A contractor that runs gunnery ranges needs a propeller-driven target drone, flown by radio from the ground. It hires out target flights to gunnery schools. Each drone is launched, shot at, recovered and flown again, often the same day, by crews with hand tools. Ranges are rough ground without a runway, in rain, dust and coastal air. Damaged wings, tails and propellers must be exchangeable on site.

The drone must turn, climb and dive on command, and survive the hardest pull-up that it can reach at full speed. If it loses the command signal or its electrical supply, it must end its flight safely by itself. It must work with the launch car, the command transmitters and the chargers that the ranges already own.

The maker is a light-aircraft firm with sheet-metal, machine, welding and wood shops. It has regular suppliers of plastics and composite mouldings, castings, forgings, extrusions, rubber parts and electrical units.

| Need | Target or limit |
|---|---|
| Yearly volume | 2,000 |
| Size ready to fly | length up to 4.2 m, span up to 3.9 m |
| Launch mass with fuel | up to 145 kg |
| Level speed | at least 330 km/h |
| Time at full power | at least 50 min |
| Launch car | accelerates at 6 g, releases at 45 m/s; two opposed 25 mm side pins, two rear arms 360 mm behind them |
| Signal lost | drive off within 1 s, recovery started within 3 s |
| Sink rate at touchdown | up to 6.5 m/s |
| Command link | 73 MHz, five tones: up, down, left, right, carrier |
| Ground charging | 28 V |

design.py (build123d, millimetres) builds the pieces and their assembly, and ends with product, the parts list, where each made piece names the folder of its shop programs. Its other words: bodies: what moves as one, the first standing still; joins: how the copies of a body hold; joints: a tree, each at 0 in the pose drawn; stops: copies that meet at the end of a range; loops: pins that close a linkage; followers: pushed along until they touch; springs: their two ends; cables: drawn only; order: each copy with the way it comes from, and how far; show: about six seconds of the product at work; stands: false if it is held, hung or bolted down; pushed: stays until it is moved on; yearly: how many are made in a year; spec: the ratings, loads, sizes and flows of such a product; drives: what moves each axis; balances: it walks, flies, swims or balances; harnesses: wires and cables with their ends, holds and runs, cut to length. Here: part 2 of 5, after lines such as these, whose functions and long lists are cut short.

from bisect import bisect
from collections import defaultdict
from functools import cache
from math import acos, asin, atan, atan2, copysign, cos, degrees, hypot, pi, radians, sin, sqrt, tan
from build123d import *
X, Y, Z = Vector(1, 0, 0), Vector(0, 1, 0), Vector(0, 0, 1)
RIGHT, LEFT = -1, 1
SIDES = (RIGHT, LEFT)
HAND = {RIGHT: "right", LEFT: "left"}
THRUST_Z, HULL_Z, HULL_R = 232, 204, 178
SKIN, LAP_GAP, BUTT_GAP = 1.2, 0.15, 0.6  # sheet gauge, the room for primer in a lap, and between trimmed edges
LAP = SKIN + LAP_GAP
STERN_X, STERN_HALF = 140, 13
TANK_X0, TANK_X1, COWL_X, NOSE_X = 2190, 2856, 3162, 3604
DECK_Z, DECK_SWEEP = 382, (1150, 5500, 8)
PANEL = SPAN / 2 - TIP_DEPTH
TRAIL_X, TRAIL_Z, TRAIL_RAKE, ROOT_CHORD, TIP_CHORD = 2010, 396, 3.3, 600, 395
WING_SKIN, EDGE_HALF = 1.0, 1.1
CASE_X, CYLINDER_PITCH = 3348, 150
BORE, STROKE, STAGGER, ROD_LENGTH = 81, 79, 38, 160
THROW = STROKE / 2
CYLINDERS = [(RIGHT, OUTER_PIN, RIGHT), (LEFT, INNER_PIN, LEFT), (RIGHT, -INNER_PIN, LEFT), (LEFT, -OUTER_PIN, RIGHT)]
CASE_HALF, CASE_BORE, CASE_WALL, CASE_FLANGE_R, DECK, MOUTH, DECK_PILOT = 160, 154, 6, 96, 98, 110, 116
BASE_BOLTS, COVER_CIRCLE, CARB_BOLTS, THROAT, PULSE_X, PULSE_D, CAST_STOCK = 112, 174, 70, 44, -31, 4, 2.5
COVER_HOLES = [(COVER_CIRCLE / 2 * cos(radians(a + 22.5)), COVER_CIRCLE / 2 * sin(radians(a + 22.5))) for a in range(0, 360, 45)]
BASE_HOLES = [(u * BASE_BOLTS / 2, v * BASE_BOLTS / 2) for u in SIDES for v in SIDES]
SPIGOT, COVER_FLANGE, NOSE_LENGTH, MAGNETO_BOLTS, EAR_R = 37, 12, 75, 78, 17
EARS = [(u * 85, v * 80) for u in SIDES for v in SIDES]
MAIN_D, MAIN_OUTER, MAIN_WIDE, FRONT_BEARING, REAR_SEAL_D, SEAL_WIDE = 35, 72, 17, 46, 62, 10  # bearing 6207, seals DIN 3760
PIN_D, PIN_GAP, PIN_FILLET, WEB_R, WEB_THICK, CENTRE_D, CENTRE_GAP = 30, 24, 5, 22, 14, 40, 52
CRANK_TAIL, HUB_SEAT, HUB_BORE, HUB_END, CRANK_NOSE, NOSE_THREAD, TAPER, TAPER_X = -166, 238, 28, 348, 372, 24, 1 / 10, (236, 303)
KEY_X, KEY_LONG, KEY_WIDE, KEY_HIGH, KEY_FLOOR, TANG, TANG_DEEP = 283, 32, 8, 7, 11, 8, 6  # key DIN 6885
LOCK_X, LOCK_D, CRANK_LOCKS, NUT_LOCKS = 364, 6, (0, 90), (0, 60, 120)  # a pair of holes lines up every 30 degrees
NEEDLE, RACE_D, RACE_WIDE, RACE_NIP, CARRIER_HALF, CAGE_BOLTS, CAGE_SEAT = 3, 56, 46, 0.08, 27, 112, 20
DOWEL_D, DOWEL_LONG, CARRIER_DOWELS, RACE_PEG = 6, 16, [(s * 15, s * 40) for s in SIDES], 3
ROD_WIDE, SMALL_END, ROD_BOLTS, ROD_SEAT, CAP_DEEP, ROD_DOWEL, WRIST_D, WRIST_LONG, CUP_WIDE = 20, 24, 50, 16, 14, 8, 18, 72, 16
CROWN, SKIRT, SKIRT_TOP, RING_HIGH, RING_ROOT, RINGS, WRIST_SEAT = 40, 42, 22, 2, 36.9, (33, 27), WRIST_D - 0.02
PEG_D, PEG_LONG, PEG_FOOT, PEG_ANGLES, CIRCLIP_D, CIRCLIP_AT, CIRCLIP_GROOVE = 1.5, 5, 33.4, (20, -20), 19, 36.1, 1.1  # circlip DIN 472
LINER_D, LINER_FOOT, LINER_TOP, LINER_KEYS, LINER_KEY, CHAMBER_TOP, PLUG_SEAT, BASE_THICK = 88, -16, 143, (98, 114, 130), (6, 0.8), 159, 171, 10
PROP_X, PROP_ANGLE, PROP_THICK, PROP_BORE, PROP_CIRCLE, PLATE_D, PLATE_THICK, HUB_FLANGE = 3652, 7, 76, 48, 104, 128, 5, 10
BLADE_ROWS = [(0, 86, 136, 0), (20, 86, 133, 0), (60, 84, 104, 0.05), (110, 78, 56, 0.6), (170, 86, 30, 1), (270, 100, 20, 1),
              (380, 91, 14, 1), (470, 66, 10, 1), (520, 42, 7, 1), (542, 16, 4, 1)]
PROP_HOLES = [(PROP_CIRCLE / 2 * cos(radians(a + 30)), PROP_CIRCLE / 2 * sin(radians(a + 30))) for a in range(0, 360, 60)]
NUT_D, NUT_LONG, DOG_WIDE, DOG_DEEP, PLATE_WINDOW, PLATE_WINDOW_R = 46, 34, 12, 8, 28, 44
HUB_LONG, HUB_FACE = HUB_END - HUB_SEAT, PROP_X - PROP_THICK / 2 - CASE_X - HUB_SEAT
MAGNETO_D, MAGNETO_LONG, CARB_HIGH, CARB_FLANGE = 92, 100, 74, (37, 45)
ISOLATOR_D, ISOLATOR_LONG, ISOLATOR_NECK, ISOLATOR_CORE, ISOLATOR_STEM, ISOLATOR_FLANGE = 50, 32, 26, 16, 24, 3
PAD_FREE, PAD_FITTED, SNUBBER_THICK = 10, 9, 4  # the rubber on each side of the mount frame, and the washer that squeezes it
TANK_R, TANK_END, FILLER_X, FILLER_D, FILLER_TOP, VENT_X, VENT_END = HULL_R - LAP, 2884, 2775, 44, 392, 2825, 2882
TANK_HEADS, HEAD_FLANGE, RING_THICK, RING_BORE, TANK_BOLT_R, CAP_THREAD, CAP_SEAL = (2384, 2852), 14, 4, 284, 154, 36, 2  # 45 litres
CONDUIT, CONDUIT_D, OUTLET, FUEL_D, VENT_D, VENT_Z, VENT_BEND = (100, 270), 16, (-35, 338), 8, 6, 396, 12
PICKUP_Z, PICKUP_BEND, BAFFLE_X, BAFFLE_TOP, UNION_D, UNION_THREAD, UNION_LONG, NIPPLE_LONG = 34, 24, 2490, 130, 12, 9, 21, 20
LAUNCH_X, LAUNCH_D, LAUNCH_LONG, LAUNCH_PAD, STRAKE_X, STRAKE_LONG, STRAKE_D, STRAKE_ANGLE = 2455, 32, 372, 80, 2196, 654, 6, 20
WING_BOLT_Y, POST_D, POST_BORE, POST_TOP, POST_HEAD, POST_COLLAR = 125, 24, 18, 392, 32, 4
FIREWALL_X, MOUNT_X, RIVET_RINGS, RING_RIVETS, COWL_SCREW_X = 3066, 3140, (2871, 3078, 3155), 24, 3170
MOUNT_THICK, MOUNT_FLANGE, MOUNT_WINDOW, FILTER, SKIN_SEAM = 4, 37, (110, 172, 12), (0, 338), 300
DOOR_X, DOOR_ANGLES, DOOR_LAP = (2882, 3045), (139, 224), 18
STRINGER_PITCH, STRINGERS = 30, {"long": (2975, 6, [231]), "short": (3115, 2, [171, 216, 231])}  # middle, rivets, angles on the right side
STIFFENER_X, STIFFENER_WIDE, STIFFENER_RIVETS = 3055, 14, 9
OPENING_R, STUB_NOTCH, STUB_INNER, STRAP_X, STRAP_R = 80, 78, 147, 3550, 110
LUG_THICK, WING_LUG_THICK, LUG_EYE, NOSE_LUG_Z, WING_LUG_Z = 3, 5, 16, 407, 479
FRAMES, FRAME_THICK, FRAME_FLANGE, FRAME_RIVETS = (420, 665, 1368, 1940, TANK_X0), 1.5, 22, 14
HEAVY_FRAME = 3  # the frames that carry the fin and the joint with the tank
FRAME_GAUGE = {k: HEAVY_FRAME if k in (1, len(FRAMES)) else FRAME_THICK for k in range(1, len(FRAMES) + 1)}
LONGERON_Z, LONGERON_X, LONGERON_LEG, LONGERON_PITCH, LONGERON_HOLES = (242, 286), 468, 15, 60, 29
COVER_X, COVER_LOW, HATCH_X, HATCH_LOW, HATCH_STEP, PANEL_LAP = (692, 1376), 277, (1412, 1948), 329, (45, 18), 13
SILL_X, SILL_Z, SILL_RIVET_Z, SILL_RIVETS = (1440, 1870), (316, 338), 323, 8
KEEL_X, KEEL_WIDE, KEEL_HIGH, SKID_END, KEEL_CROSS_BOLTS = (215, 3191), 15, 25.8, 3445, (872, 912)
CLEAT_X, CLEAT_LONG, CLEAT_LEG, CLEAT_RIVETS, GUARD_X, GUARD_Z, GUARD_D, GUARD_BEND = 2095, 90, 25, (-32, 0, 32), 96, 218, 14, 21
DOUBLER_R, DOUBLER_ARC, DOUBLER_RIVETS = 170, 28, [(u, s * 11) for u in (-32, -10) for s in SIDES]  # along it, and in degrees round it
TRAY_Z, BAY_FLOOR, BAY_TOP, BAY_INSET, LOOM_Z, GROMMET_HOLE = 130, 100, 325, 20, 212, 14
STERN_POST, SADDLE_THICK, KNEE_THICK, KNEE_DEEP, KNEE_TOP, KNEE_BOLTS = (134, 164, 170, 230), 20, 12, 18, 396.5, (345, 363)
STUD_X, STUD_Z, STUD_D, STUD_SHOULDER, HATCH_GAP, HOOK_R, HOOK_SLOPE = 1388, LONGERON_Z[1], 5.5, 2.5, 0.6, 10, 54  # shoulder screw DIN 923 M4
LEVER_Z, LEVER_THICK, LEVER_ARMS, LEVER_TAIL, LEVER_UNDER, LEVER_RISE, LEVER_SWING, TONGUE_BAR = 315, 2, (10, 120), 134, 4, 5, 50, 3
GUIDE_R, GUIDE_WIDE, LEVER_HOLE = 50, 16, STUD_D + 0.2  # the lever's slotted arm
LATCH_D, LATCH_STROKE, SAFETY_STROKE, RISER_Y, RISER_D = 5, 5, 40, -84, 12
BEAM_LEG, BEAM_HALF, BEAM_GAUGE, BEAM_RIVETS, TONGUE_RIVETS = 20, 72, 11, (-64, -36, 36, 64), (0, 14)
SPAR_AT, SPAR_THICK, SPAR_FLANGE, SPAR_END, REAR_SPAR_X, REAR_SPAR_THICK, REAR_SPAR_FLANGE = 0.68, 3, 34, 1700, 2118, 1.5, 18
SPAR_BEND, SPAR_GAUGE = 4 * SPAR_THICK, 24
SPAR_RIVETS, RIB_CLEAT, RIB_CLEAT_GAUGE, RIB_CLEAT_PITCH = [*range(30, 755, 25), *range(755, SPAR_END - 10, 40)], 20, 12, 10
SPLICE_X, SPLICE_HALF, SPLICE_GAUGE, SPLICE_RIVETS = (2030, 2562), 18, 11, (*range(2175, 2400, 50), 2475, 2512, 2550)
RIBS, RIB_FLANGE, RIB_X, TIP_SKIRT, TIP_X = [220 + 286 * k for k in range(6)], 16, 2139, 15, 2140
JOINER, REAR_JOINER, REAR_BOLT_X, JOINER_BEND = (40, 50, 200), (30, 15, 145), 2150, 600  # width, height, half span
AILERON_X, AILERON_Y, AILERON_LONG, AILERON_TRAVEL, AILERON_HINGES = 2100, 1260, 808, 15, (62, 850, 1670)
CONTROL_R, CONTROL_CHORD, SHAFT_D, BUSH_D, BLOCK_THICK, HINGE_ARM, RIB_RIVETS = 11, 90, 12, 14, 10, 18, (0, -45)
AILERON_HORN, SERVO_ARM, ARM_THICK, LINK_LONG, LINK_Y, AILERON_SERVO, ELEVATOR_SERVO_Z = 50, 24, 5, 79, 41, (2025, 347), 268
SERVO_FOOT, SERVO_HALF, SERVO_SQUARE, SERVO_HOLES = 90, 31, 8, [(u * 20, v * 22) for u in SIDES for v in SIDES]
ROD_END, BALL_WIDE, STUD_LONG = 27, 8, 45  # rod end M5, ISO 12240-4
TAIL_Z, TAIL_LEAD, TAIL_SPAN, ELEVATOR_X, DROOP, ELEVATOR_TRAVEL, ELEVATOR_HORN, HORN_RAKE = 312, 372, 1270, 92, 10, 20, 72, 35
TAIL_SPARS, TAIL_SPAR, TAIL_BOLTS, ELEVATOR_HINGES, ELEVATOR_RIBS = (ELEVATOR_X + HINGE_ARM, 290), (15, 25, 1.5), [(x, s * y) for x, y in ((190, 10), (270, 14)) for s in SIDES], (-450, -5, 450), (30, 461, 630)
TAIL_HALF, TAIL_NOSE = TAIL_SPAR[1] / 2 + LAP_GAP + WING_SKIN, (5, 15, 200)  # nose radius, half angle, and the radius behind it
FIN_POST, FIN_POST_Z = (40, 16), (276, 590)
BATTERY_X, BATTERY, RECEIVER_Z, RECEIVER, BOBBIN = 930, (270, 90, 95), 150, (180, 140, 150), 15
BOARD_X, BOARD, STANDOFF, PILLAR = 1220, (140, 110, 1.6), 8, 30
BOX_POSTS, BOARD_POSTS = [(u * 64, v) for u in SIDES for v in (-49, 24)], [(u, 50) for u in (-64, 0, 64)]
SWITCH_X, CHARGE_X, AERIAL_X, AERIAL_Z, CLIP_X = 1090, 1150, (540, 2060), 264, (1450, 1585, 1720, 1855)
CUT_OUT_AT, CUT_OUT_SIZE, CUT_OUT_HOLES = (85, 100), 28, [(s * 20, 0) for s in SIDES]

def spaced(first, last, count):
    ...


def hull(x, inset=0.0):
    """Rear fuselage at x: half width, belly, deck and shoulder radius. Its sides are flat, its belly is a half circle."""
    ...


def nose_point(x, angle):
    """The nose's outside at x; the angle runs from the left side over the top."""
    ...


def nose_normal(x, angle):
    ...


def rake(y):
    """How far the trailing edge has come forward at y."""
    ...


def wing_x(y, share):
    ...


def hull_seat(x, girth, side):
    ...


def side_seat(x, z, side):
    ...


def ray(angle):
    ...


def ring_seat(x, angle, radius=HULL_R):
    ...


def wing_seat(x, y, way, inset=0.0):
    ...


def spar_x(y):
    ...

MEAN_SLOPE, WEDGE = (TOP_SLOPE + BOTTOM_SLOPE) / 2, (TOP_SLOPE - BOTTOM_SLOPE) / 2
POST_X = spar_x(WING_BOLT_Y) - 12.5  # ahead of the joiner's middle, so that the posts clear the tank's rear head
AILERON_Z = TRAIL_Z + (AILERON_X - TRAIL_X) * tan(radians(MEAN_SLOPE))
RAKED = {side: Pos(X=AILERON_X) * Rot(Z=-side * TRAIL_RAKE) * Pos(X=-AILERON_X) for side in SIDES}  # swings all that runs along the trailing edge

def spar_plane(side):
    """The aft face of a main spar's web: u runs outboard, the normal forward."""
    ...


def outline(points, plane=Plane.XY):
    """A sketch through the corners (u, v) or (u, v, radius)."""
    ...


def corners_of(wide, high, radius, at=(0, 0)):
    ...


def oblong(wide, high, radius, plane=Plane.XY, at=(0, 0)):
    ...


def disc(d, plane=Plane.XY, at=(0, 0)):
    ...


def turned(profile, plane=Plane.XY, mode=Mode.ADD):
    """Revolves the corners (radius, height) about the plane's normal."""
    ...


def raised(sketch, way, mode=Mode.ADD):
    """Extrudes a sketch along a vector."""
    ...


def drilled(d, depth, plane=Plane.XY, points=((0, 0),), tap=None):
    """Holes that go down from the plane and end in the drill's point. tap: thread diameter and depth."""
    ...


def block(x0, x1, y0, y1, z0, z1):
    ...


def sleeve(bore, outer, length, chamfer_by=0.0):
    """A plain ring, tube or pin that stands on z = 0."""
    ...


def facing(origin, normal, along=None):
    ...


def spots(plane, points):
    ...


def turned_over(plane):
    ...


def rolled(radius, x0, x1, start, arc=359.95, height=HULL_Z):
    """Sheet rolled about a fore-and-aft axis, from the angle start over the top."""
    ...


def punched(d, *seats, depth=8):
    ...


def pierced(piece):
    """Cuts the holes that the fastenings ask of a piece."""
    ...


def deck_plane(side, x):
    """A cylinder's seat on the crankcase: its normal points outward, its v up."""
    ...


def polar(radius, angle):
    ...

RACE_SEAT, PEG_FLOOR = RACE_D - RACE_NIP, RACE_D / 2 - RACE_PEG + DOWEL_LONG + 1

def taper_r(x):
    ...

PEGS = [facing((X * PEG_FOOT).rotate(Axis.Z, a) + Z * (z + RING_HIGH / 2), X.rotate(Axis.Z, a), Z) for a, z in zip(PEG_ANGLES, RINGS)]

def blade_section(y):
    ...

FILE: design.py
def blade():
    return Solid.make_loft([blade_section(y) for y in spaced(0, BLADE_ROWS[-1][0], 36)])


def make_propeller():
    """Laminated and carved in one piece; it turns clockwise seen from behind. z is forward."""
    tip = BLADE_ROWS[-1][0]
    with BuildPart() as propeller:
        with PolarLocations(0, 2):
            add(blade())
        add(block(-100, 100, -tip - 1, tip + 1, -PROP_THICK / 2, PROP_THICK / 2), mode=Mode.INTERSECT)
        drilled(PROP_BORE + 0.3, 90, Plane.XY.offset(45))
        drilled(8.5, 90, Plane.XY.offset(45), PROP_HOLES)
    return propeller.part


HUB_HOLES = [tuple(Vector(*p).rotate(Axis.Z, -PROP_ANGLE))[:2] for p in PROP_HOLES]
HUB_CONE = [(taper_r(HUB_SEAT), 0), (HUB_BORE / 2, TAPER_X[0] + (MAIN_D - HUB_BORE) / TAPER - HUB_SEAT)]
KEYWAY_TOP = KEY_FLOOR + KEY_HIGH + 0.3


def make_propeller_hub():
    """The nut draws it on the crankshaft's taper, which then holds the peaks of the engine's torque without the key."""
    r, back = PROP_BORE / 2, HUB_FACE - HUB_FLANGE
    with BuildPart() as hub:
        turned([(r, 0), (r, back), (PLATE_D / 2, back), (PLATE_D / 2, HUB_FACE), (r, HUB_FACE), (r, HUB_LONG - 1), (r - 1, HUB_LONG), (HUB_BORE / 2, HUB_LONG), *HUB_CONE[::-1]])
        add(block(0, KEYWAY_TOP, -KEY_WIDE / 2, KEY_WIDE / 2, 0, HUB_LONG), mode=Mode.SUBTRACT)
        drilled(8, 14, Plane.XY.offset(HUB_FACE), HUB_HOLES)
    return hub.part


def make_hub_plate():
    with BuildPart() as plate:
        with BuildSketch():
            Circle(PLATE_D / 2)
            Circle(PROP_BORE / 2 + 0.2, mode=Mode.SUBTRACT)
            with Locations(*PROP_HOLES):
                Circle(4.5, mode=Mode.SUBTRACT)
            with PolarLocations(PLATE_WINDOW_R, 6):
                Circle(PLATE_WINDOW / 2, mode=Mode.SUBTRACT)
        extrude(amount=PLATE_THICK)
    return plate.part


NUT_LOCK_SEATS = [facing((*polar(NUT_D / 2, a), LOCK_X - HUB_END), polar(1, a)) for a in NUT_LOCKS]


def make_starter_nut():
    """M24 x 1.5, tightened to 350 N m and on to the next hole. The ground starter's dog engages the slot, and the cross pin carries its 110 N m."""
    with BuildPart() as nut:
        add(sleeve(NOSE_THREAD, NUT_D, NUT_LONG, 1))
        add(block(-DOG_WIDE / 2, DOG_WIDE / 2, -30, 30, NUT_LONG - DOG_DEEP, NUT_LONG), mode=Mode.SUBTRACT)
        punched(LOCK_D, *NUT_LOCK_SEATS, depth=NUT_D + 3)
    return nut.part


# ---- Bought engine parts

def make_main_bearing_inner():
    with BuildPart() as ring:
        add(sleeve(MAIN_D, 47, MAIN_WIDE))
        chamfer(ring.edges().filter_by(GeomType.CIRCLE).sort_by(SortBy.RADIUS)[:2], 1)
        turned([(23, 3), (30.45, 3), (30.45, MAIN_WIDE - 3), (23, MAIN_WIDE - 3)])  # balls and cage
    return ring.part


def make_main_bearing_outer():
    with BuildPart() as ring:
        add(sleeve(61, MAIN_OUTER, MAIN_WIDE, 1))
        for z in (0.5, MAIN_WIDE - 2.95):  # shoulders of the race
            turned([(29, z), (31, z), (31, z + 2.45), (29, z + 2.45)])
    return ring.part


def shaft_seal(outer):
    r = MAIN_D / 2
    with BuildPart() as seal:
        turned([(r, 1), (r + 2.5, 1), (r + 3, SEAL_WIDE - 2), (outer / 2 - 2, SEAL_WIDE - 2), (outer / 2 - 2, 0), (outer / 2, 0), (outer / 2, SEAL_WIDE), (r + 1, SEAL_WIDE), (r, 3)])
    return seal.part


def make_front_seal():
    return shaft_seal(MAIN_OUTER)


def make_rear_seal():
    return shaft_seal(REAR_SEAL_D)


def half_cage(d, wide):
    with BuildPart() as cage:
        turned([(d / 2 + 0.02, -wide / 2), (d / 2 + NEEDLE, -wide / 2), (d / 2 + NEEDLE, wide / 2), (d / 2 + 0.02, wide / 2)])
        split(bisect_by=facing(Y * 0.1, Y))
    return cage.part


def make_big_end_rollers():
    return half_cage(PIN_D, PIN_GAP - 2 * PIN_FILLET)


def make_centre_rollers():
    return half_cage(CENTRE_D, CENTRE_GAP - 2 * PIN_FILLET)


def make_centre_race():
    """Half of the hardened outer ring; a peg in the notches holds both halves, with the split square to the line of the cylinders."""
    with BuildPart() as race:
        add(Pos(Z=-RACE_WIDE / 2) * sleeve(CENTRE_D + 2 * NEEDLE, RACE_D, RACE_WIDE, 0.5))
        split(bisect_by=facing((0, 0, 0), Y))
        punched(DOWEL_D + 0.1, *[facing(X * s * RACE_D / 2, X * s) for s in SIDES], depth=RACE_PEG + 0.3)
    return race.part


def make_small_end_bearing():
    return sleeve(WRIST_D + 0.04, SMALL_END, CUP_WIDE, 0.5)


def make_piston_ring():
    with BuildPart() as ring:
        add(sleeve(BORE - 6.6, BORE - 0.04, RING_HIGH - 0.05))
        add([block(0, 50, -0.2, 0.2, -1, 3), block(0, PEG_FOOT + PEG_LONG + 0.3, -1, 1, -1, 3)], mode=Mode.SUBTRACT)
    return ring.part


def make_circlip():
    with BuildPart() as clip:
        add(sleeve(CIRCLIP_D - 4.4, CIRCLIP_D, 1))
        add(block(0, 10, -2, 2, 0, 1), mode=Mode.SUBTRACT)
    return clip.part


PLUG_HIGH, ELBOW_REACH = 72, 30


def make_spark_plug():
    with BuildPart() as plug:
        turned([(0, -12), (7, -12), (7, 0), (10, 0), (10, 22), (8, 24), (8, 56), (0, 56)])
        with BuildSketch(Plane.XY.offset(12)):
            RegularPolygon(10.4, 6, major_radius=False)
        extrude(amount=9)
    return plug.part


def make_plug_elbow():
    with BuildPart() as elbow:
        turned([(8, 44), (11, 44), (11, 58), (8, 60), (8, PLUG_HIGH + 8, 6), (0, PLUG_HIGH + 8), (0, 56), (8, 56)])
        turned([(0, 0), (6, 0), (6, ELBOW_REACH - 11), (8, ELBOW_REACH - 10), (8, ELBOW_REACH), (0, ELBOW_REACH)], facing(Z * PLUG_HIGH, X, Y))
    return elbow.part


LEAD_OUTLETS, OUTLET_HIGH, OUTLET_Z = (36, 14), 56, 62


def make_magneto():
    """Flange magneto with its distributor block; z points aft from the rear cover, y up."""
    with BuildPart() as magneto:
        turned([(19, -4), (REAR_SEAL_D / 2 - 0.05, -4), (REAR_SEAL_D / 2 - 0.05, 0), (MAGNETO_D / 2, 0), (MAGNETO_D / 2, 6), (31, 6), (31, 24), (0, 24), (0, 20), (19, 20)])
        raised(oblong(64, MAGNETO_D, 20, Plane.XY.offset(24)), Z * (MAGNETO_LONG - 24))
        raised(oblong(96, 36, 10, Plane.XY.offset(OUTLET_Z), (0, 50)), Z * (MAGNETO_LONG - OUTLET_Z))
        drilled(6.6, 7, Plane.XY.offset(6), [(s * MAGNETO_BOLTS / 2, 0) for s in SIDES])
    return magneto.part


def make_magneto_rotor():
    foot = -CRANK_TAIL - CASE_HALF - COVER_FLANGE
    with BuildPart() as rotor:
        turned([(0, foot - TANG_DEEP + 1), (18.95, foot - TANG_DEEP + 1), (18.95, 19.95), (0, 19.95)])
        add(block(-20, 20, -TANG / 2 - 0.03, TANG / 2 + 0.03, foot - TANG_DEEP, foot + 0.1), mode=Mode.SUBTRACT)
    return rotor.part


CARB_AXIS, NEEDLE_X, CARB_INLET = 45, 18, Vector(-48, 0, 18)


def make_carburettor():
    """Pump carburettor without a throttle; its horn faces the scoop's mouth."""
    with BuildPart() as carburettor:
        with BuildSketch():
            Ellipse(*CARB_FLANGE)
        extrude(amount=8)
        raised(oblong(66, THROAT + 10, 12, Plane.XY.offset(8), (-3, 0)), Z * (CARB_HIGH - 8))
        turned([(0, 20), (25, 20), (25, 70), (30, 88), (0, 88)], facing(Z * CARB_AXIS, X, Y))
        turned([(0, -12), (THROAT / 2 - 1, -12), (THROAT / 2 - 2, 40), (THROAT / 2, 70), (28, 88), (0, 88)], facing(Z * CARB_AXIS, X, Y), Mode.SUBTRACT)
        drilled(PULSE_D, 10, facing((0, 0, 0), -Z, X), [(PULSE_X, 0)])  # to the pump's diaphragm
        raised(disc(THROAT), Z * CARB_AXIS, Mode.SUBTRACT)
        raised(disc(UNION_D, facing(CARB_INLET, X)), X * 14)
        raised(disc(3, facing(CARB_INLET, X)), X * 40, Mode.SUBTRACT)
        drilled(6, 12, Plane((NEEDLE_X, 0, CARB_HIGH)))
        drilled(9, 9, Plane.XY.offset(8), [(0, s * CARB_BOLTS / 2) for s in SIDES])
    return carburettor.part


def make_mixture_needle():
    with BuildPart() as needle:
        turned([(0, -16), (1, -16), (3, -7), (3, 0), (5, 0), (5, 32), (17, 32), (17, 38), (0, 38)])
    return needle.part


ISOLATOR_END, ISOLATOR_THREAD = ISOLATOR_LONG + MOUNT_THICK + PAD_FITTED, 20


def make_isolator():
    """A rubber pad on a flanged steel core. The core runs through the frame to a washer that squeezes pad and rebound ring, and keeps the engine if they fail."""
    flange = ISOLATOR_LONG - PAD_FITTED - ISOLATOR_FLANGE
    steps = [(ISOLATOR_STEM, 0, flange), (ISOLATOR_D, flange, ISOLATOR_LONG), (ISOLATOR_NECK, ISOLATOR_LONG, ISOLATOR_LONG + MOUNT_THICK),
             (ISOLATOR_CORE, ISOLATOR_LONG + MOUNT_THICK, ISOLATOR_END)]
    with BuildPart() as isolator:
        turned([(0, 0), *[(d / 2, z) for d, *ends in steps for z in ends], (0, ISOLATOR_END)])
        for z in (0, ISOLATOR_END - ISOLATOR_THREAD):
            raised(disc(10, Plane.XY.offset(z)), Z * ISOLATOR_THREAD, Mode.SUBTRACT)
    return isolator.part


def make_rebound_ring():
    return sleeve(ISOLATOR_CORE, ISOLATOR_D, PAD_FITTED)


def make_hub_key():
    with BuildPart() as key:
        raised(oblong(KEY_LONG - 0.2, KEY_WIDE - 0.02, KEY_WIDE / 2 - 0.01), Z * KEY_HIGH)
    return key.part


def make_nut_pin():
    return sleeve(3.6, LOCK_D, 45, 0.4)


# ======== Where the moving parts stand, and every rivet, screw and nut

def mechanism_pin(centre, radius, other, reach, way):
    """The end of an arm that a link of this reach joins to another pin, all in one upright plane."""
    other = Vector(other.X, centre.Y, other.Z)
    gap = (other - centre).length
    return centre + ((other - centre) * (radius / gap)).rotate(Axis.Y, way * degrees(acos((radius ** 2 + gap ** 2 - reach ** 2) / (2 * radius * gap))))


ENGINE = Pos(CASE_X, 0, THRUST_Z)
CRANK = Plane((CASE_X, 0, THRUST_Z), Z, X)
CRANK_AFT = Plane((CASE_X, 0, THRUST_Z), -Y, -X)
PROPELLER = Plane((PROP_X, 0, THRUST_Z), ray(90 - PROP_ANGLE), X)
MAGNETO = CRANK_AFT.offset(CASE_HALF + COVER_FLANGE)
CARBURETTOR = Plane((CASE_X, 0, THRUST_Z + CASE_FLANGE_R))
DECKS = [Plane(ENGINE * deck_plane(side, x).location) for side, x, _ in CYLINDERS]
BIG_ENDS = [Plane((CASE_X + x, pin * THROW, THRUST_Z), Z * -side, X) for side, x, pin in CYLINDERS]
PISTONS = [Plane(end.from_local_coords((0, ROD_LENGTH)), Z, end.y_dir) for end in BIG_ENDS]
PLUGS = [Plane(deck.offset(PLUG_SEAT).origin, (-copysign(5, x), 0, 3), deck.z_dir) for deck, (_, x, _) in zip(DECKS, CYLINDERS)]

AILERON = {s: RAKED[s] * Pos(AILERON_X, 0, AILERON_Z) * Rot(Y=-MEAN_SLOPE) for s in SIDES}
ELEVATOR = Pos(ELEVATOR_X, 0, TAIL_Z) * Rot(Y=-DROOP)
TRAILING_EDGE = {s: RAKED[s] * Pos(TRAIL_X, 0, TRAIL_Z) * Rot(Y=-MEAN_SLOPE) for s in SIDES}
AILERON_RIBS = [s * (AILERON_LONG - BLOCK_THICK) / 2 for s in (-1, 0, 1)]
CONTROL_RIBS = [AILERON[s] * Pos(Y=s * AILERON_Y + y) for s in SIDES for y in AILERON_RIBS] + [ELEVATOR * Pos(Y=s * y) for s in SIDES for y in ELEVATOR_RIBS]
HINGES = [RAKED[s] * Pos(AILERON_X, s * y, AILERON_Z) for s in SIDES for y in AILERON_HINGES] + [Pos(ELEVATOR_X, y, TAIL_Z) for y in ELEVATOR_HINGES]
HORN_OFFSET = BALL_WIDE / 2 + 1 + BLOCK_THICK / 2
HORNS = [*[AILERON[s] * Pos(Y=s * (LINK_Y + HORN_OFFSET)) for s in SIDES], ELEVATOR * Pos(Y=HORN_OFFSET) * Rot(Y=HORN_RAKE)]
HINGE_AXES = [Plane(horn).y_dir for horn in HORNS]
SERVOS = [Vector(AILERON_SERVO[0], 0, AILERON_SERVO[1]), Vector(FRAMES[2] - SERVO_FOOT, LINK_Y, ELEVATOR_SERVO_Z)]
HORN_PINS = [(horn * Pos(0, -s * HORN_OFFSET, -arm)).position for horn, s, arm in zip(HORNS, (*SIDES, LEFT), (AILERON_HORN, AILERON_HORN, ELEVATOR_HORN))]
ARM_HUBS = [*[SERVOS[0] + Y * s * LINK_Y for s in SIDES], SERVOS[1] - Y * LINK_Y]
# The aileron servo has one arm up and one down, so one aileron rises as the other falls.
ARM_PINS = [*[mechanism_pin(ARM_HUBS[k], SERVO_ARM, HORN_PINS[k], LINK_LONG, s) for k, s in enumerate(SIDES)], ARM_HUBS[2] + (Z * -SERVO_ARM).rotate(Axis.Y, -20)]
ARM_CLOCK = 90 - (ARM_PINS[0] - ARM_HUBS[0]).get_angle(HORN_PINS[0] - ARM_HUBS[0])
ARMS = [Plane(hub - Y * s * (LINK_Y - SERVO_HALF), pin - hub, Y * s) for hub, pin, s in zip(ARM_HUBS, ARM_PINS, (*SIDES, RIGHT))]
ROD_ENDS = [Plane(a, Y.cross(a - b), a - b) for ends in zip(ARM_PINS, HORN_PINS) for a, b in (ends, ends[::-1])]
BALLS = [place for arm, pin, horn in zip(ARM_PINS, HORN_PINS, HORNS) for place in (Pos(arm), Location(pin, horn.orientation))]
LEVER = Plane((FRAMES[3] - BLOCK_THICK - (STUD_SHOULDER + LEVER_THICK) / 2, 0, LEVER_Z), Y, X)
LATCH_BLOCK = Plane((FRAMES[3] - BLOCK_THICK, 0, LEVER_Z), Y, X)
HATCH_BEAM = Plane((LEVER.origin.X - 2.5, 0, DECK_Z + HATCH_GAP), Y, -Z)
LATCH_BLOCK_HOLES, LEVER_SCREWS = [(v, -v / 2) for v in (14, 32)], [(0, 0), (GUIDE_R, 0)]
LATCH = Plane((FRAMES[3] + FRAME_THICK, LEVER_ARMS[1], LEVER_Z - LEVER_UNDER - LATCH_D / 2 - 0.1), Y, X)
SAFETY = side_seat(LEVER.origin.X - 1, LEVER_Z - LEVER_UNDER - LATCH_D / 2, LEFT)
STUDS = [side_seat(STUD_X, STUD_Z, side) for side in SIDES]
CUT_OUT = facing((MOUNT_X + MOUNT_THICK, *CUT_OUT_AT), X, Y)
NIPPLE, FILTER_SEAT, FILTER_ENDS = facing((TANK_HEADS[1] + SKIN, *OUTLET), X), facing((FIREWALL_X + SKIN, *FILTER), X), (-53, 17)
UNIONS = [NIPPLE.offset(NIPPLE_LONG), turned_over(FILTER_SEAT.offset(FILTER_ENDS[0])), FILTER_SEAT.offset(FILTER_ENDS[1]), facing(CARBURETTOR.origin + CARB_INLET, -X)]
BOARD_PLANE = Plane((BOARD_X, 0, TRAY_Z + STANDOFF))
CLEATS = [hull_seat(CLEAT_X, 0.5, side).offset(0.01) for side in SIDES]
STRAPS = [Plane(nose_point(STRAP_X, a), Z.cross(nose_normal(STRAP_X, a)), nose_normal(STRAP_X, a)).offset(-SKIN - 0.3) for a in (180, 0)]
CLIPS = [side_seat(x, LOOM_Z + 14, LEFT).offset(0.15 - BAY_INSET) for x in CLIP_X]
GROMMETS = [*[Vector(x + FRAME_THICK / 2, hull(x)[0] - 17, LOOM_Z) for x in FRAMES[2:4]], Vector(FIREWALL_X + SKIN / 2, *CONDUIT)]
SWITCH, CHARGE = (side_seat(x, AERIAL_Z, LEFT) for x in (SWITCH_X, CHARGE_X))
INSULATORS = [side_seat(x, AERIAL_Z, LEFT) for x in AERIAL_X]
RADIO = facing((FRAMES[3] + FRAME_THICK + BOBBIN, 0, RECEIVER_Z), X, Y)
BOBBIN_HOLES = [(u * (RECEIVER[0] / 2 + 12), v * 45) for u in SIDES for v in SIDES]
BOBBINS = spots(RADIO.offset(-BOBBIN), BOBBIN_HOLES)

RIVET_D, RIVET_HOLE = 3.2, 3.3  # the 4.2 tapping screws take the same hole as their pilot
SEATS, SEAMS, HOLES = defaultdict(list), defaultdict(list), defaultdict(list)


def fasten(seam, fastener, seats, holes=None, depth=8):
    """Lists a fastener at each seat, and the hole that it needs in each piece named."""
    for seat in seats:
        SEATS[fastener].append(seat.location)
        SEAMS[seam].append((f"{fastener}-{len(SEATS[fastener])}", seat))
        for piece, d in (holes or {}).items():
            HOLES[piece].append((seat, d, depth))


def rivet(seam, fastener, seats, *pieces, depth=8):
    fasten(seam, fastener, seats, dict.fromkeys(pieces, RIVET_HOLE), depth)


def behind(seats, grip):
    return [turned_over(seat.offset(-grip)) for seat in seats]


# ---- Engine
fasten("centre bearing", "Cap screw M8x35", spots(facing((CASE_X, 0, THRUST_Z - CAGE_SEAT), -Z, Y), [(s * CAGE_BOLTS / 2, 0) for s in SIDES]))
fasten("carrier dowels", "Dowel", [*spots(Plane(ENGINE).offset(-DOWEL_LONG / 2), CARRIER_DOWELS), Plane(ENGINE).offset(1 - PEG_FLOOR)])
fasten("locating screw", "Cap screw M10x30", [facing((CASE_X, 0, THRUST_Z - CASE_FLANGE_R), -Z)])
fasten("nose housing", "Cap screw M6x22", spots(CRANK.offset(CASE_HALF + COVER_FLANGE), COVER_HOLES))
fasten("rear cover", "Cap screw M6x22", spots(MAGNETO, COVER_HOLES))
fasten("magneto", "Cap screw M6x16", spots(MAGNETO.offset(6), [(s * MAGNETO_BOLTS / 2, 0) for s in SIDES]))
fasten("carburettor", "Cap screw M8x20", spots(CARBURETTOR.offset(8), [(0, s * CARB_BOLTS / 2) for s in SIDES]))
fasten("engine", "Cap screw M10x30", spots(turned_over(CRANK_AFT.offset(CASE_HALF)), EARS))
fasten("rebound rings", "Rebound ring", spots(MAGNETO.offset(ISOLATOR_END - PAD_FITTED), EARS), {"mount frame": ISOLATOR_NECK})
fasten("snubbers", "Snubbing washer", spots(MAGNETO.offset(ISOLATOR_END), EARS))
fasten("isolators", "Cap screw M10x20", spots(MAGNETO.offset(ISOLATOR_END + SNUBBER_THICK), EARS))
fasten("propeller", "Bolt M8x90", spots(PROPELLER.offset(PROP_THICK / 2 + PLATE_THICK), PROP_HOLES))
for k, (deck, end, piston) in enumerate(zip(DECKS, BIG_ENDS, PISTONS), 1):
    fasten(f"rod dowels {k}", "Dowel sleeve", spots(Plane(end.origin, end.x_dir, -end.y_dir).offset(-ROD_DOWEL / 2), [(s * ROD_BOLTS / 2, 0) for s in SIDES]))
    fasten(f"pegs {k}", "Ring peg", [Plane(piston.location * peg.location) for peg in PEGS])
    for name, s in (("inner", -1), ("outer", 1)):
        fasten(f"{name} circlip {k}", "Circlip", [facing(piston.origin, X * copysign(1, s * (end.origin.X - CASE_X)), Y).offset(CIRCLIP_AT + 0.05)])
    fasten(f"rod {k}", "Cap screw M6x30", spots(Plane(end.origin, end.x_dir, end.y_dir).offset(ROD_SEAT), [(s * ROD_BOLTS / 2, 0) for s in SIDES]))
    fasten(f"cylinder {k}", "Cap screw M8x25", spots(deck.offset(BASE_THICK), BASE_HOLES))

# ---- Centre and forward fuselage
TANK_BOLTS = [facing(Vector(TANK_X0 - HEAVY_FRAME, 0, HULL_Z) + ray(15 + 30 * k) * TANK_BOLT_R, -X) for k in range(12)]
KNEE_FEET = [HULL_Z + s * sqrt(TANK_BOLT_R ** 2 - WING_BOLT_Y ** 2) for s in SIDES]
FOOT_BOLTS = [facing((TANK_X0 - HEAVY_FRAME, s * WING_BOLT_Y, z), -X) for s in SIDES for z in KNEE_FEET]
fasten("tank", "Cap screw M6x12", TANK_BOLTS)
fasten("knee feet", "Cap screw M6x30", [seat.offset(KNEE_DEEP) for seat in FOOT_BOLTS])
fasten("tank nuts", "Clinch nut M6", behind(TANK_BOLTS + FOOT_BOLTS, HEAVY_FRAME + RING_THICK), {"tank ring": 8.7, "frame 5": 6.6})
for x, piece, fastener in zip(RIVET_RINGS, ("tank shell", "firewall", "mount frame"), ("Lap rivet", "Lap rivet", "Mount rivet")):
    rivet(piece, fastener, [ring_seat(x, 360 * (k + 0.5) / RING_RIVETS) for k in range(RING_RIVETS)], "forward skin", piece)
fasten("door", "Cover screw", [ring_seat(x, a, HULL_R + LAP) for i, x in enumerate(spaced(DOOR_X[0] + 9, DOOR_X[1] - 9, 3))
                               for j, a in enumerate(spaced(DOOR_ANGLES[0] + 3, DOOR_ANGLES[1] - 3, 3)) if (i, j) != (1, 1)], {"door": 4.5})
fasten("door nuts", "Clinch nut M4", behind([seat for _, seat in SEAMS["door"]], LAP + SKIN + 0.04), {"forward skin": 5.4})
STRINGER_SEATS = {name: [ring_seat(x, a) for right in angles for a in (right, 180 - right)] for name, (x, _, angles) in STRINGERS.items()}
STRINGER_RIVETS = {name: [(k - (count - 1) / 2) * STRINGER_PITCH for k in range(count)] for name, (_, count, _) in STRINGERS.items()}
for name, seats in STRINGER_SEATS.items():
    rivet(name + " stringers", "Frame rivet", [spot for seat in seats for spot in spots(seat, [(u, 0) for u in STRINGER_RIVETS[name]])], "forward skin")
rivet("door stiffener", "Lap rivet", [ring_seat(STIFFENER_X, a) for a in spaced(DOOR_ANGLES[0] + 3, DOOR_ANGLES[1] - 3, STIFFENER_RIVETS)], "forward skin", "door stiffener")
fasten("ignition relay", "Button screw M4x6", spots(CUT_OUT.offset(FRAME_THICK), CUT_OUT_HOLES), {"mount frame": 4})
HOLES["mount frame"] += [(CUT_OUT, 14, 8), (facing((MOUNT_X, 0, 100), -X), 90, 8)]  # for the relay's pins, and a hand hole
for name, union in zip(("tank union", "filter unions", "filter unions", "carburettor union"), UNIONS):
    fasten(name, "Hose end", [union])
STRAP_ANGLE = 5
for piece, way in (("cowl", 1), ("chin", -1)):
    fasten(piece, "Cover screw", [ring_seat(COWL_SCREW_X, way * a) for a in spaced(18, 162, 6)], {piece: 4.5, "mount frame": 4})
    fasten(piece + " straps", "Panel screw" if way > 0 else "Frame rivet", [Plane(s.location * Pos(Z=-STRAP_R) * Rot(X=-way * STRAP_ANGLE) * Pos(Z=STRAP_R + SKIN + 0.55)) for s in STRAPS],
           {piece: 4.5 if way > 0 else RIVET_HOLE})
NOSE_LUG_BOLTS = spots(facing((MOUNT_X - LUG_THICK, 0, 362), -X, Y), [(s * 10, 0) for s in SIDES])
fasten("nose lug", "Cap screw M5x16", NOSE_LUG_BOLTS, {"nose lug": 5.5, "mount frame": 5.5})
fasten("nose lug nuts", "Lock nut M5", behind(NOSE_LUG_BOLTS, LUG_THICK + MOUNT_THICK))
KEEL_BOLTS = [facing((x, 0, 0), -Z) for x in spaced(2920, 3118, 3)]
fasten("keel bolts", "Keel screw", KEEL_BOLTS, {"forward skin": 5.5}, 30)
fasten("keel nuts", "Lock nut M5", behind(KEEL_BOLTS, HULL_Z - HULL_R + SKIN + 0.04))
SKID_BOLTS = [Plane((x, 0, HULL_Z - HULL_R + SKIN + 0.06)) for x in spaced(3210, 3310, 3)]
fasten("skid", "Cap screw M5x14", SKID_BOLTS, {"chin": 5.5})

# ---- Rear fuselage
DOUBLER_SEATS = [Plane(Pos(Z=-DOUBLER_R) * Rot(X=a) * Pos(u, 0, DOUBLER_R + 0.04)) for u, a in DOUBLER_RIVETS]

for side in SIDES:
    skin = "rear skin " + HAND[side]
    for k, station in enumerate(FRAMES, 1):
        x = station + FRAME_RIVETS * (1 if station < TANK_X0 else -1)
        half, belly, deck, shoulder = hull(x)
        count = round(half / 32)
        girths = [(i + 0.6) / count for i in range(count)] + [[2.05, 2.4, 2.75], [2.2, 2.65], [2.2, 2.5, 2.8, 3.3], [2.05, 2.6, 3.2, 3.8], [2.05, 2.38, 2.7, *spaced(3.02, 3.86, 4)]][k - 1]
        flat = [side_seat(x, z, side) for z in (175, 215, 264, *[230, 300] * (station == TANK_X0)) if z > belly + half + 12]
        for seat in [hull_seat(x, g, side) for g in girths] + flat:
            rivet(skin, "Main rivet" if station == TANK_X0 and seat.z_dir.X < -0.02 else "Heavy rivet" if FRAME_GAUGE[k] == HEAVY_FRAME else "Frame rivet", [seat], skin, f"frame {k}")
    for z in LONGERON_Z:
        for x in [LONGERON_X + k * LONGERON_PITCH for k in range(LONGERON_HOLES)]:
            if z > COVER_LOW and COVER_X[0] < x < COVER_X[1]:
                fasten("radio cover", "Panel screw", [side_seat(x, z, side).offset(LAP)], {"radio cover": 4.5, skin: RIVET_HOLE})
            else:
                rivet("longerons " + HAND[side], "Lap rivet", [side_seat(x, z, side)], skin)
    rivet("cleat " + HAND[side], "Cleat rivet", spots(CLEATS[side > 0].offset(3), [(u, 0) for u in CLEAT_RIVETS]), skin)
    rivet("cleat " + HAND[side], "Lap rivet", [Plane(CLEATS[side > 0].location * seat.location) for seat in DOUBLER_SEATS], skin)
    rivet("sill " + HAND[side], "Lap rivet", [hull_seat(x, 2 + asin(1 - (DECK_Z - SILL_RIVET_Z) / hull(x)[3]) * 2 / pi, side) for x in spaced(SILL_X[0] + 10, SILL_X[1] - 10, SILL_RIVETS)],
          skin, "sill strip " + HAND[side])
    fasten("stud " + HAND[side], "Shoulder screw", [STUDS[side > 0]], {skin: 4.2})
    fasten("stud nut " + HAND[side], "Clinch nut M4", behind([STUDS[side > 0]], SKIN + FRAME_THICK))
    fasten("stern " + HAND[side], "Panel screw", [side_seat(STERN_X + 12, z, side) for z in (182, 218)], {skin: 4.5, "stern post": RIVET_HOLE}, 11)
    fasten("stern " + HAND[side], "Panel screw", [side_seat(x, 284, side) for x in (250, 300, 350)], {skin: 4.5, "saddle": RIVET_HOLE}, 11)
    fasten("knees", "Cap screw M6x16", [facing((TANK_X0, side * WING_BOLT_Y, z), X) for z in KNEE_BOLTS], {"frame 5": 6.6})
rivet("keel", "Keel rivet", [facing((x, -KEEL_WIDE / 2, hull(x)[1] - 9.5), -Y) for x in spaced(245, 2160, 20)], "keel", "rear skin right", "rear skin left", depth=16)
KEEL_CROSS = [facing((x, -KEEL_WIDE / 2, hull(x)[1] - 9.5), -Y) for x in KEEL_CROSS_BOLTS]
fasten("keel cross bolts", "Keel cross bolt", KEEL_CROSS, dict.fromkeys(("keel", "rear skin right", "rear skin left"), 5.3), 16)
fasten("keel cross nuts", "Lock nut M5", behind(KEEL_CROSS, KEEL_WIDE))
for piece, k, x, way, z, wide in (("tray", 2, FRAMES[1], -X, TRAY_Z, 24), ("tray", 3, FRAMES[2] + FRAME_THICK, X, TRAY_Z, 60),
                                  ("bay liner", 3, FRAMES[2], -X, BAY_FLOOR, 55), ("bay liner", 4, FRAMES[3] + FRAME_THICK, X, BAY_FLOOR, 70)):
    rivet(f"{piece} {k}", "Frame rivet", [facing((x, s * wide, z + 15), way) for s in (-1, 0, 1)], piece, f"frame {k}")
rivet("clips", "Frame rivet", [clip.offset(FRAME_THICK) for clip in CLIPS], "bay liner")
rivet("tongue", "Tongue rivet", behind(spots(HATCH_BEAM, [(y, 0) for y in TONGUE_RIVETS]), SKIN), "hatch", "tongue")
rivet("tongue", "Lap rivet", behind(spots(HATCH_BEAM, [(y, 0) for y in BEAM_RIVETS]), SKIN), "hatch")
fasten("solenoid", "Panel nut M12", behind([LATCH], FRAME_THICK), {"frame 4": 12.2})
fasten("latch block", "Cap screw M5x10", spots(LATCH_BLOCK.offset(BLOCK_THICK + FRAME_THICK), LATCH_BLOCK_HOLES), {"frame 4": 5.5})
for name, seat in zip(("lever pivot", "lever guide"), spots(LATCH_BLOCK, LEVER_SCREWS)):
    fasten(name, "Shoulder screw", [turned_over(seat)])
fasten("safety bush", "Panel nut M12", behind([SAFETY], SKIN), {"rear skin left": 12.2})

# ---- Radio and supply
BATTERY_HOLES = [(u * (BATTERY[0] / 2 + 9), v * 25) for u in SIDES for v in SIDES]
BATTERY_BOLTS = spots(Plane((BATTERY_X, 0, TRAY_Z + FRAME_THICK + 4)), BATTERY_HOLES)
fasten("battery", "Cap screw M5x10", BATTERY_BOLTS)
fasten("tray nuts", "Clinch nut M5", behind(BATTERY_BOLTS, FRAME_THICK + 4), {"tray": 6.4})
fasten("standoffs", "Standoff", spots(BOARD_PLANE.offset(-STANDOFF), BOX_POSTS + BOARD_POSTS), {"tray": 4.2})
fasten("board", "Button screw M3x6", spots(BOARD_PLANE.offset(BOARD[2]), BOARD_POSTS))
fasten("pillars", "Pillar", spots(BOARD_PLANE.offset(BOARD[2]), BOX_POSTS))
fasten("junction box", "Button screw M3x6", spots(BOARD_PLANE.offset(BOARD[2] + PILLAR + WING_SKIN), BOX_POSTS))
fasten("bobbins", "Button screw M5x8", behind(BOBBINS, FRAME_THICK), {"frame 4": 5.5})
fasten("receiver", "Button screw M5x8", [seat.offset(BOBBIN + 2) for seat in BOBBINS])
fasten("switch", "Panel nut M12", [SWITCH, CHARGE], {"rear skin left": 12.2})
fasten("filter", "Panel nut M12", [FILTER_SEAT], {"firewall": 12.2})
fasten("insulators", "Lock nut M5", behind(INSULATORS, SKIN), {"rear skin left": 5.5})
for at, piece in zip(GROMMETS, ("frame 3", "frame 4", "firewall")):
    fasten("grommets " + piece, "Grommet", [facing(at, X)], {piece: GROMMET_HOLE})

# ---- Wing
STRIP_Y, STRIP_LONG, STRIP_RIVETS, STRIP_AT = 458, 790, spaced(-380, 380, 8), 14
SEAM_RIVETS = SPAR_RIVETS[::2]
RIB_CLEATS = {side: [Plane((spar_x(y) - 0.3, side * y - 10 + WING_SKIN, sum(wing_seat(spar_x(y) + SPAR_GAUGE, y, way).origin.Z for way in SIDES) / 2), Z, -X) for y in RIBS] for side in SIDES}
RIB_CLEAT_SEATS = [[facing((s * RIB_CLEAT_PITCH / 2, *at), way) for s in SIDES] for at, way in (((0, RIB_CLEAT_GAUGE), Y), ((RIB_CLEAT_GAUGE, 0), Z))]
for side in SIDES:
    hand = HAND[side]
    for way, skin in ((1, "upper skin " + hand), (-1, "lower skin " + hand)):
        rivet(skin, "Spar rivet", [wing_seat(spar_x(y) + SPAR_GAUGE, side * y, way) for y in SPAR_RIVETS], skin, "main spar " + hand, depth=5)
        rivet(skin, "Wing rivet", [wing_seat(REAR_SPAR_X + rake(y) + 11.5, side * y, way) for y in SEAM_RIVETS if y > REAR_JOINER[2] + 5], skin, "rear spar " + hand, depth=5)
        rivet(skin, "Rib rivet", [wing_seat(wing_x(y, 0.975), side * y, way) for y in SEAM_RIVETS], skin, "nose strip " + hand, depth=4)
        rivet("tip " + hand, "Rib rivet", [wing_seat(wing_x(PANEL, u), side * (PANEL - TIP_SKIRT / 2), way) for u in (0.22, 0.5, 0.8)], skin, "wing tip " + hand, depth=4)
        for k, y in enumerate(RIBS, 1):
            seats = [wing_seat(x, side * y, way) for x in spaced(RIB_X + rake(y) + 20, spar_x(y) - 20, 4)]
            rivet(skin, "Rib rivet", seats, skin, *[f"rib {k}"] * (side == LEFT), depth=4)
    for k, cleat in enumerate(RIB_CLEATS[side], 1):
        on_rib, on_spar = ([Plane(cleat.location * seat.offset(FRAME_THICK).location) for seat in seats] for seats in RIB_CLEAT_SEATS)
        rivet(f"rib cleat {k} {hand}", "Lap rivet", on_rib, *[f"rib {k}"] * (side == LEFT))
        rivet("ribs " + hand, "Web rivet", on_spar, "spar web " + hand)
    rivet("splice", "Rib rivet", [wing_seat(x, side * SPLICE_GAUGE, 1).offset(WING_SKIN + 0.3) for x in SPLICE_RIVETS], "upper skin " + hand, "splice strap", depth=4)
    edge = Plane(TRAILING_EDGE[side]).offset(STRIP_AT * tan(radians(WEDGE)) + EDGE_HALF)
    rivet("trailing edge " + hand, "Edge rivet", spots(edge, [(STRIP_AT, side * STRIP_Y + y) for y in STRIP_RIVETS]), "upper skin " + hand, "lower skin " + hand)
    web = spar_plane(side).offset(SPAR_THICK)
    fasten("joiner", "Cap screw M10x30", spots(web, [(u, side * (POST_TOP + v)) for u in (55, 185) for v in (17, 38)]), {"spar web " + hand: 10.2, "joiner": 10})
    fasten("wing", "Cap screw M8x70", [Plane((POST_X, side * WING_BOLT_Y, POST_TOP + JOINER[1]))])
    fasten("wing", "Cap screw M6x30", [Plane((REAR_BOLT_X, side * WING_BOLT_Y, KNEE_TOP + REAR_JOINER[1]))])
    web = Plane(RAKED[side] * facing((REAR_SPAR_X + REAR_SPAR_THICK, 0, AILERON_Z), X, Y).location)
    fasten("root hinges", "Cap screw M5x40", spots(web.offset(REAR_JOINER[0]), [(side * AILERON_HINGES[0], 0)]), {"rear spar " + hand: 5.2, "rear joiner": 5.2}, 35)
    fasten("hinges " + hand, "Cap screw M5x10", spots(web, [(side * y, 0) for y in AILERON_HINGES[1:]]), {"rear spar " + hand: 5.2})
    fasten("rear joiner", "Cap screw M5x14", behind(spots(web, [(side * 105, 0)]), REAR_SPAR_THICK), {"rear spar " + hand: 5.2})
    fasten("servo plate", "Cap screw M5x14", [facing((REAR_SPAR_X - 3, side * 18, AILERON_Z), -X, Y)], {"servo plate": 5.5})
WING_LUG_X = spar_x(0) - JOINER[0] / 2
RISER_HOLES = [Vector(WING_LUG_X + s * 18, 0, WING_LUG_Z - 13) for s in SIDES]

# ---- Controls and tail
for k, place in enumerate(CONTROL_RIBS):
    for x, fastener in zip(RIB_RIVETS, ("Shaft rivet", "Control rivet")):
        seat = Plane(place * Pos(x, 0, CONTROL_R / cos(radians(WEDGE)) + x * tan(radians(WEDGE))))
        fasten(("right aileron", "left aileron", "elevator", "elevator")[k // 3] + " shaft" * (x == 0), fastener, [seat])
for name, arm, horn, pin, axis, s in zip(("right aileron", "left aileron", "elevator"), ARMS, HORNS, HORN_PINS, HINGE_AXES, (*SIDES, LEFT)):
    fasten(name + " arm", "Button screw M5x8", [arm.offset(ARM_THICK)])
    fasten(name + " horn", "Horn pin", [Plane(horn * Pos(X=9) * Rot(Y=-90))])
    for end, seat in ((" arm", spots(arm.offset(ARM_THICK), [(SERVO_ARM, 0)])[0]), (" horn", facing(pin + axis * s * (BALL_WIDE / 2 + 1), axis * -s))):
        fasten(name + end + " washer", "Washer M5", [seat])
        fasten(name + end + " pin", "Cap screw M5x14" if end == " arm" else "Cap screw M5x16", [seat.offset(1 + BALL_WIDE)])
fasten("link nuts", "Thin nut M5", behind(ROD_ENDS, ROD_END))
for name, servo, piece, thick in zip(("aileron servo", "elevator servo"), SERVOS, ("servo plate", "frame 3"), (3, FRAME_THICK)):
    fasten(name, "Cap screw M5x10", spots(facing(servo + X * (SERVO_FOOT + thick), X, Y), SERVO_HOLES), {piece: 5.5})
TAIL_PANEL = TAIL_SPAN / 2 - TAIL_SPAR[1] / 2
TAIL_RIVETS, TAIL_GAUGE, TAIL_TIP_RIVETS = [s * y for s in SIDES for y in spaced(35, 590, 11)], 8.5, (130, 280)
for way in SIDES:
    face = facing((0, 0, TAIL_Z + way * TAIL_HALF), Z * way, X)
    rivet("tailplane", "Wing rivet", spots(face, [(x + TAIL_GAUGE, y) for x in TAIL_SPARS for y in TAIL_RIVETS]), "tailplane", depth=4)
    rivet("tail tips", "Rib rivet", spots(face, [(x, s * (TAIL_PANEL - TIP_SKIRT / 2)) for x in TAIL_TIP_RIVETS for s in SIDES]), "tailplane", "tail tips", depth=4)
fasten("elevator hinges", "Cap screw M5x10", [facing((TAIL_SPARS[0] + TAIL_SPAR[2], y, TAIL_Z), X) for y in ELEVATOR_HINGES])
TAIL_BLOCK, TAIL_BLOCK_WIDE, TAIL_BLOCK_SCREWS = (TAIL_SPARS[0] + TAIL_SPAR[2], TAIL_SPARS[1]), 42, [s * 15.5 for s in SIDES]
TAIL_BLOCK_ENDS = [facing((x, y, 0), X * way) for x, way in zip(TAIL_BLOCK, (-1, 1)) for y in TAIL_BLOCK_SCREWS]
fasten("tail block", "Button screw M5x12", [Plane(Pos(Z=TAIL_Z) * seat.offset(TAIL_SPAR[2]).location) for seat in TAIL_BLOCK_ENDS])
fasten("tail washers", "Washer M6", spots(Plane.XY.offset(TAIL_Z + TAIL_HALF), TAIL_BOLTS), {"tailplane": 6.6}, 30)
fasten("tail", "Button screw M6x45", spots(Plane.XY.offset(TAIL_Z + TAIL_HALF + 1.6), TAIL_BOLTS))
fasten("fin", "Cap screw M6x16", [facing((FRAMES[0] + HEAVY_FRAME, 0, z), X) for z in (288, 314)], {"frame 1": 6.6, "fin post taps": 6})
rivet("fin post", "Fin rivet", [facing((FRAMES[0] - FIN_POST[0] / 2, -FIN_POST[1] / 2 - WING_SKIN - 0.1, z), -Y) for z in spaced(365, 570, 4)], "fin", depth=20)


# ======== Fuselage. Its sheet pieces are drawn on the loft's own axes.

def round_frame(x, way, radius, thick, deep):
    """A disc whose rim is turned toward way."""
    turned([(0, 0), (radius, 0, 3 * thick), (radius, deep), (radius - thick, deep), (radius - thick, thick, 2 * thick), (0, thick)], facing((x, 0, HULL_Z), X * way, Y))


POST_TOES = [HULL_Z - POST_TOP - sqrt((TANK_R - SKIN) ** 2 - (WING_BOLT_Y + s * POST_D / 2) ** 2) for s in SIDES]
POST_FOOT, POST_MITRE = sum(POST_TOES) / 2, degrees(atan((POST_TOES[1] - POST_TOES[0]) / POST_D))


def make_tank_shell():
    with BuildPart() as shell:
        rolled(TANK_R, TANK_X0, TANK_END, 270)
        punched(FILLER_D - 1.6, ring_seat(FILLER_X, 90))
        punched(VENT_D + 0.2, ring_seat(VENT_X, 90))
        punched(LAUNCH_D + 0.4, ring_seat(LAUNCH_X, 0), ring_seat(LAUNCH_X, 180))
        for side in SIDES:
            seat = ring_seat(POST_X, 90 - side * POST_MITRE).offset(3)
            raised(seat.location * Rot(Z=90) * Face(Wire([Edge.make_ellipse((POST_D + SKIN) / 2 / cos(radians(POST_MITRE)) + 0.1, POST_D / 2 + 0.3)])), seat.z_dir * -8, Mode.SUBTRACT)
        pierced("tank shell")
    return shell.part


HEAD_R = TANK_R - SKIN - 0.1


def tank_head(front):
    x = TANK_HEADS[front]
    with BuildPart() as head:
        round_frame(x, 1 if front else -1, HEAD_R, SKIN, HEAD_FLANGE)
        for at, d in [(CONDUIT, CONDUIT_D), (OUTLET, FUEL_D)][:1 + front]:
            punched(d + 0.2, facing((x, *at), X))
    return head.part


def make_rear_tank_head():
    return tank_head(False)


def make_front_tank_head():
    return tank_head(True)


def make_tank_ring():
    with BuildPart() as ring:
        turned([(RING_BORE / 2, 0), (HEAD_R, 0), (HEAD_R, RING_THICK), (RING_BORE / 2, RING_THICK)], facing((TANK_X0, 0, HULL_Z), X, Y))
        pierced("tank ring")
    return ring.part


CONDUIT_LONG, NECK_HIGH = TANK_HEADS[1] - TANK_HEADS[0] + 24, 11
PICKUP_PATH = [(TANK_HEADS[0] + FUEL_D / 2, 0, PICKUP_Z), (TANK_HEADS[0] + FUEL_D / 2, *OUTLET), (TANK_HEADS[1] + 4, *OUTLET)]


def make_conduit():
    return sleeve(CONDUIT_D - 2, CONDUIT_D, CONDUIT_LONG)


def make_outlet_pipe():
    return bent_rod(PICKUP_PATH, PICKUP_BEND, FUEL_D, 1)


NIPPLE_OUTSIDE = [(9, 0), (9, 6), (UNION_D / 2, 6), (UNION_D / 2, NIPPLE_LONG - 1), (UNION_D / 2 - 1, NIPPLE_LONG)]


def make_outlet_nipple():
    """M12 x 1, for the hose's union nut."""
    with BuildPart() as nipple:
        turned([(3, 0), *NIPPLE_OUTSIDE, (3, NIPPLE_LONG)])
        drilled(FUEL_D + 0.2, 4, facing((0, 0, 0), -Z))
    return nipple.part


BAFFLE = facing((BAFFLE_X, 0, HULL_Z), X, Y)


def make_tank_baffle():
    """Keeps two litres round the pickup in a dive; the notch lets the last fuel through."""
    with BuildPart() as baffle:
        with BuildSketch(BAFFLE):
            Circle(HEAD_R)
            add(oblong(2 * HULL_R, 2 * HULL_R, 0, at=(0, BAFFLE_TOP - HULL_Z + HULL_R)), mode=Mode.SUBTRACT)
            add(disc(10, at=(0, -HEAD_R)), mode=Mode.SUBTRACT)
        extrude(amount=SKIN)
    return baffle.part


def make_launch_tube():
    """The catapult car's pins enter its two ends."""
    return sleeve(LAUNCH_D - 6, LAUNCH_D, LAUNCH_LONG)


def make_launch_doubler():
    """Welded to the tank and round the launch tube, so that two sheets share the pins' load."""
    with BuildPart() as doubler:
        rolled(TANK_R + SKIN + 0.05, -LAUNCH_PAD, LAUNCH_PAD, 60, 60, -TANK_R)
        raised(disc(LAUNCH_PAD, Plane.XY.offset(-20)), Z * 40, Mode.INTERSECT)
        punched(LAUNCH_D + 0.4, Plane.XY)
    return doubler.part


def make_strake():
    return sleeve(0, STRAKE_D, STRAKE_LONG)


def bent_rod(corners, radius, d, wall=None):
    with BuildPart() as rod:
        with BuildLine() as path:
            FilletPolyline(*corners, radius=radius)
        with BuildSketch(facing(corners[0], Vector(corners[1]) - Vector(corners[0]))):
            Circle(d / 2)
            if wall:
                Circle(d / 2 - wall, mode=Mode.SUBTRACT)
        sweep(path=path.line)
    return rod.part


VENT_PATH = [(VENT_X, 0, DECK_Z - 3), (VENT_X, 0, VENT_Z), (VENT_END, 0, VENT_Z)]


def make_vent_pipe():
    """It faces forward, so that ram air presses on the fuel."""
    return bent_rod(VENT_PATH, VENT_BEND, VENT_D, 1)


def make_filler_neck():
    r = FILLER_D / 2
    with BuildPart() as neck:
        turned([(CAP_THREAD / 2, -NECK_HIGH - 4), (r - 1, -NECK_HIGH - 4), (r - 1, -NECK_HIGH), (r, -NECK_HIGH), (r, 0), (CAP_THREAD / 2, 0)])
    return neck.part


def make_filler_cap():
    with BuildPart() as cap:
        turned([(0, -10), (CAP_THREAD / 2, -10), (CAP_THREAD / 2, 0), (FILLER_D / 2 + 2, 0), (FILLER_D / 2 + 2, 5), (0, 5)])
        raised(oblong(FILLER_D - 6, 6, 2, Plane.XY.offset(5)), Z * 6)
    return cap.part


def make_wing_post():
    """It runs down through the tank and is welded to the shell twice, so the parachute's pull doesn't bend the sheet; z = 0 is the wing's seat."""
    with BuildPart() as post:
        add(Pos(Z=-POST_TOP) * sleeve(POST_BORE, POST_D, POST_TOP - POST_COLLAR))
        split(bisect_by=facing(Z * POST_FOOT, Z.rotate(Axis.X, POST_MITRE)))
    return post.part


def make_post_head():
    r = POST_BORE / 2 - 0.15
    with BuildPart() as head:
        turned([(0, 0), (POST_D / 2, 0), (POST_D / 2, -POST_COLLAR), (r, -POST_COLLAR), (r, -POST_HEAD), (0, -POST_HEAD)])
        drilled(6.8, POST_HEAD - 6, tap=(8, POST_HEAD - 9))
    return head.part


def make_forward_skin():
    with BuildPart() as skin:
        rolled(HULL_R, TANK_X1, COWL_X - 1, SKIN_SEAM)
        window = outline([(DOOR_X[0] + DOOR_LAP, 100), (DOOR_X[1] - DOOR_LAP, 100), (DOOR_X[1] - DOOR_LAP, 200), (DOOR_X[0] + DOOR_LAP, 200)], Plane(Z * HULL_Z, X, X.cross(ray(DOOR_ANGLES[0] + 6))))
        revolve(window, Axis(Z * HULL_Z, X), DOOR_ANGLES[1] - DOOR_ANGLES[0] - 12, mode=Mode.SUBTRACT)
        raised(oblong(LUG_THICK + 0.6, 40, 1, Plane.XY.offset(DECK_Z), (MOUNT_X - LUG_THICK / 2, 0)), Z * -6, Mode.SUBTRACT)
        pierced("forward skin")
    return skin.part


def make_side_door():
    with BuildPart() as door:
        rolled(HULL_R + LAP, *DOOR_X, DOOR_ANGLES[0], DOOR_ANGLES[1] - DOOR_ANGLES[0])
        pierced("door")
    return door.part


def make_door_stiffener():
    with BuildPart() as strip:
        rolled(TANK_R, STIFFENER_X - STIFFENER_WIDE / 2, STIFFENER_X + STIFFENER_WIDE / 2, DOOR_ANGLES[0], DOOR_ANGLES[1] - DOOR_ANGLES[0])
        pierced("door stiffener")
    return strip.part


def make_firewall():
    with BuildPart() as firewall:
        round_frame(FIREWALL_X, 1, TANK_R, SKIN, FRAME_FLANGE)
        pierced("firewall")
    return firewall.part


MAGNETO_WINDOW = corners_of(*MOUNT_WINDOW, (0, THRUST_Z + 30))


def make_mount_frame():
    with BuildPart() as frame:
        round_frame(MOUNT_X, 1, TANK_R, MOUNT_THICK, MOUNT_FLANGE)
        raised(outline(MAGNETO_WINDOW, Plane.YZ.offset(MOUNT_X)), X * MOUNT_THICK, Mode.SUBTRACT)
        pierced("mount frame")
    return frame.part


def make_nose_lug():
    plane = Plane.YZ.offset(MOUNT_X - LUG_THICK)
    with BuildPart() as lug:
        raised(outline([(-19, 352, 2), (19, 352, 2), (19, DECK_Z), (14, NOSE_LUG_Z + 16, 14), (-14, NOSE_LUG_Z + 16, 14), (-19, DECK_Z)], plane), X * LUG_THICK)
        raised(disc(LUG_EYE, plane, (0, NOSE_LUG_Z)), X * LUG_THICK, Mode.SUBTRACT)
        pierced("nose lug")
    return lug.part


NOSE_STATIONS, NEEDLE_HOLE = spaced(COWL_X, NOSE_X, 35), 30  # the engine's torque swings the needle 5 aside
SCOOP_MOUTH = [(3481, 450), (3481, 400, 10), (3515, 354, 2), (3515, 450)]
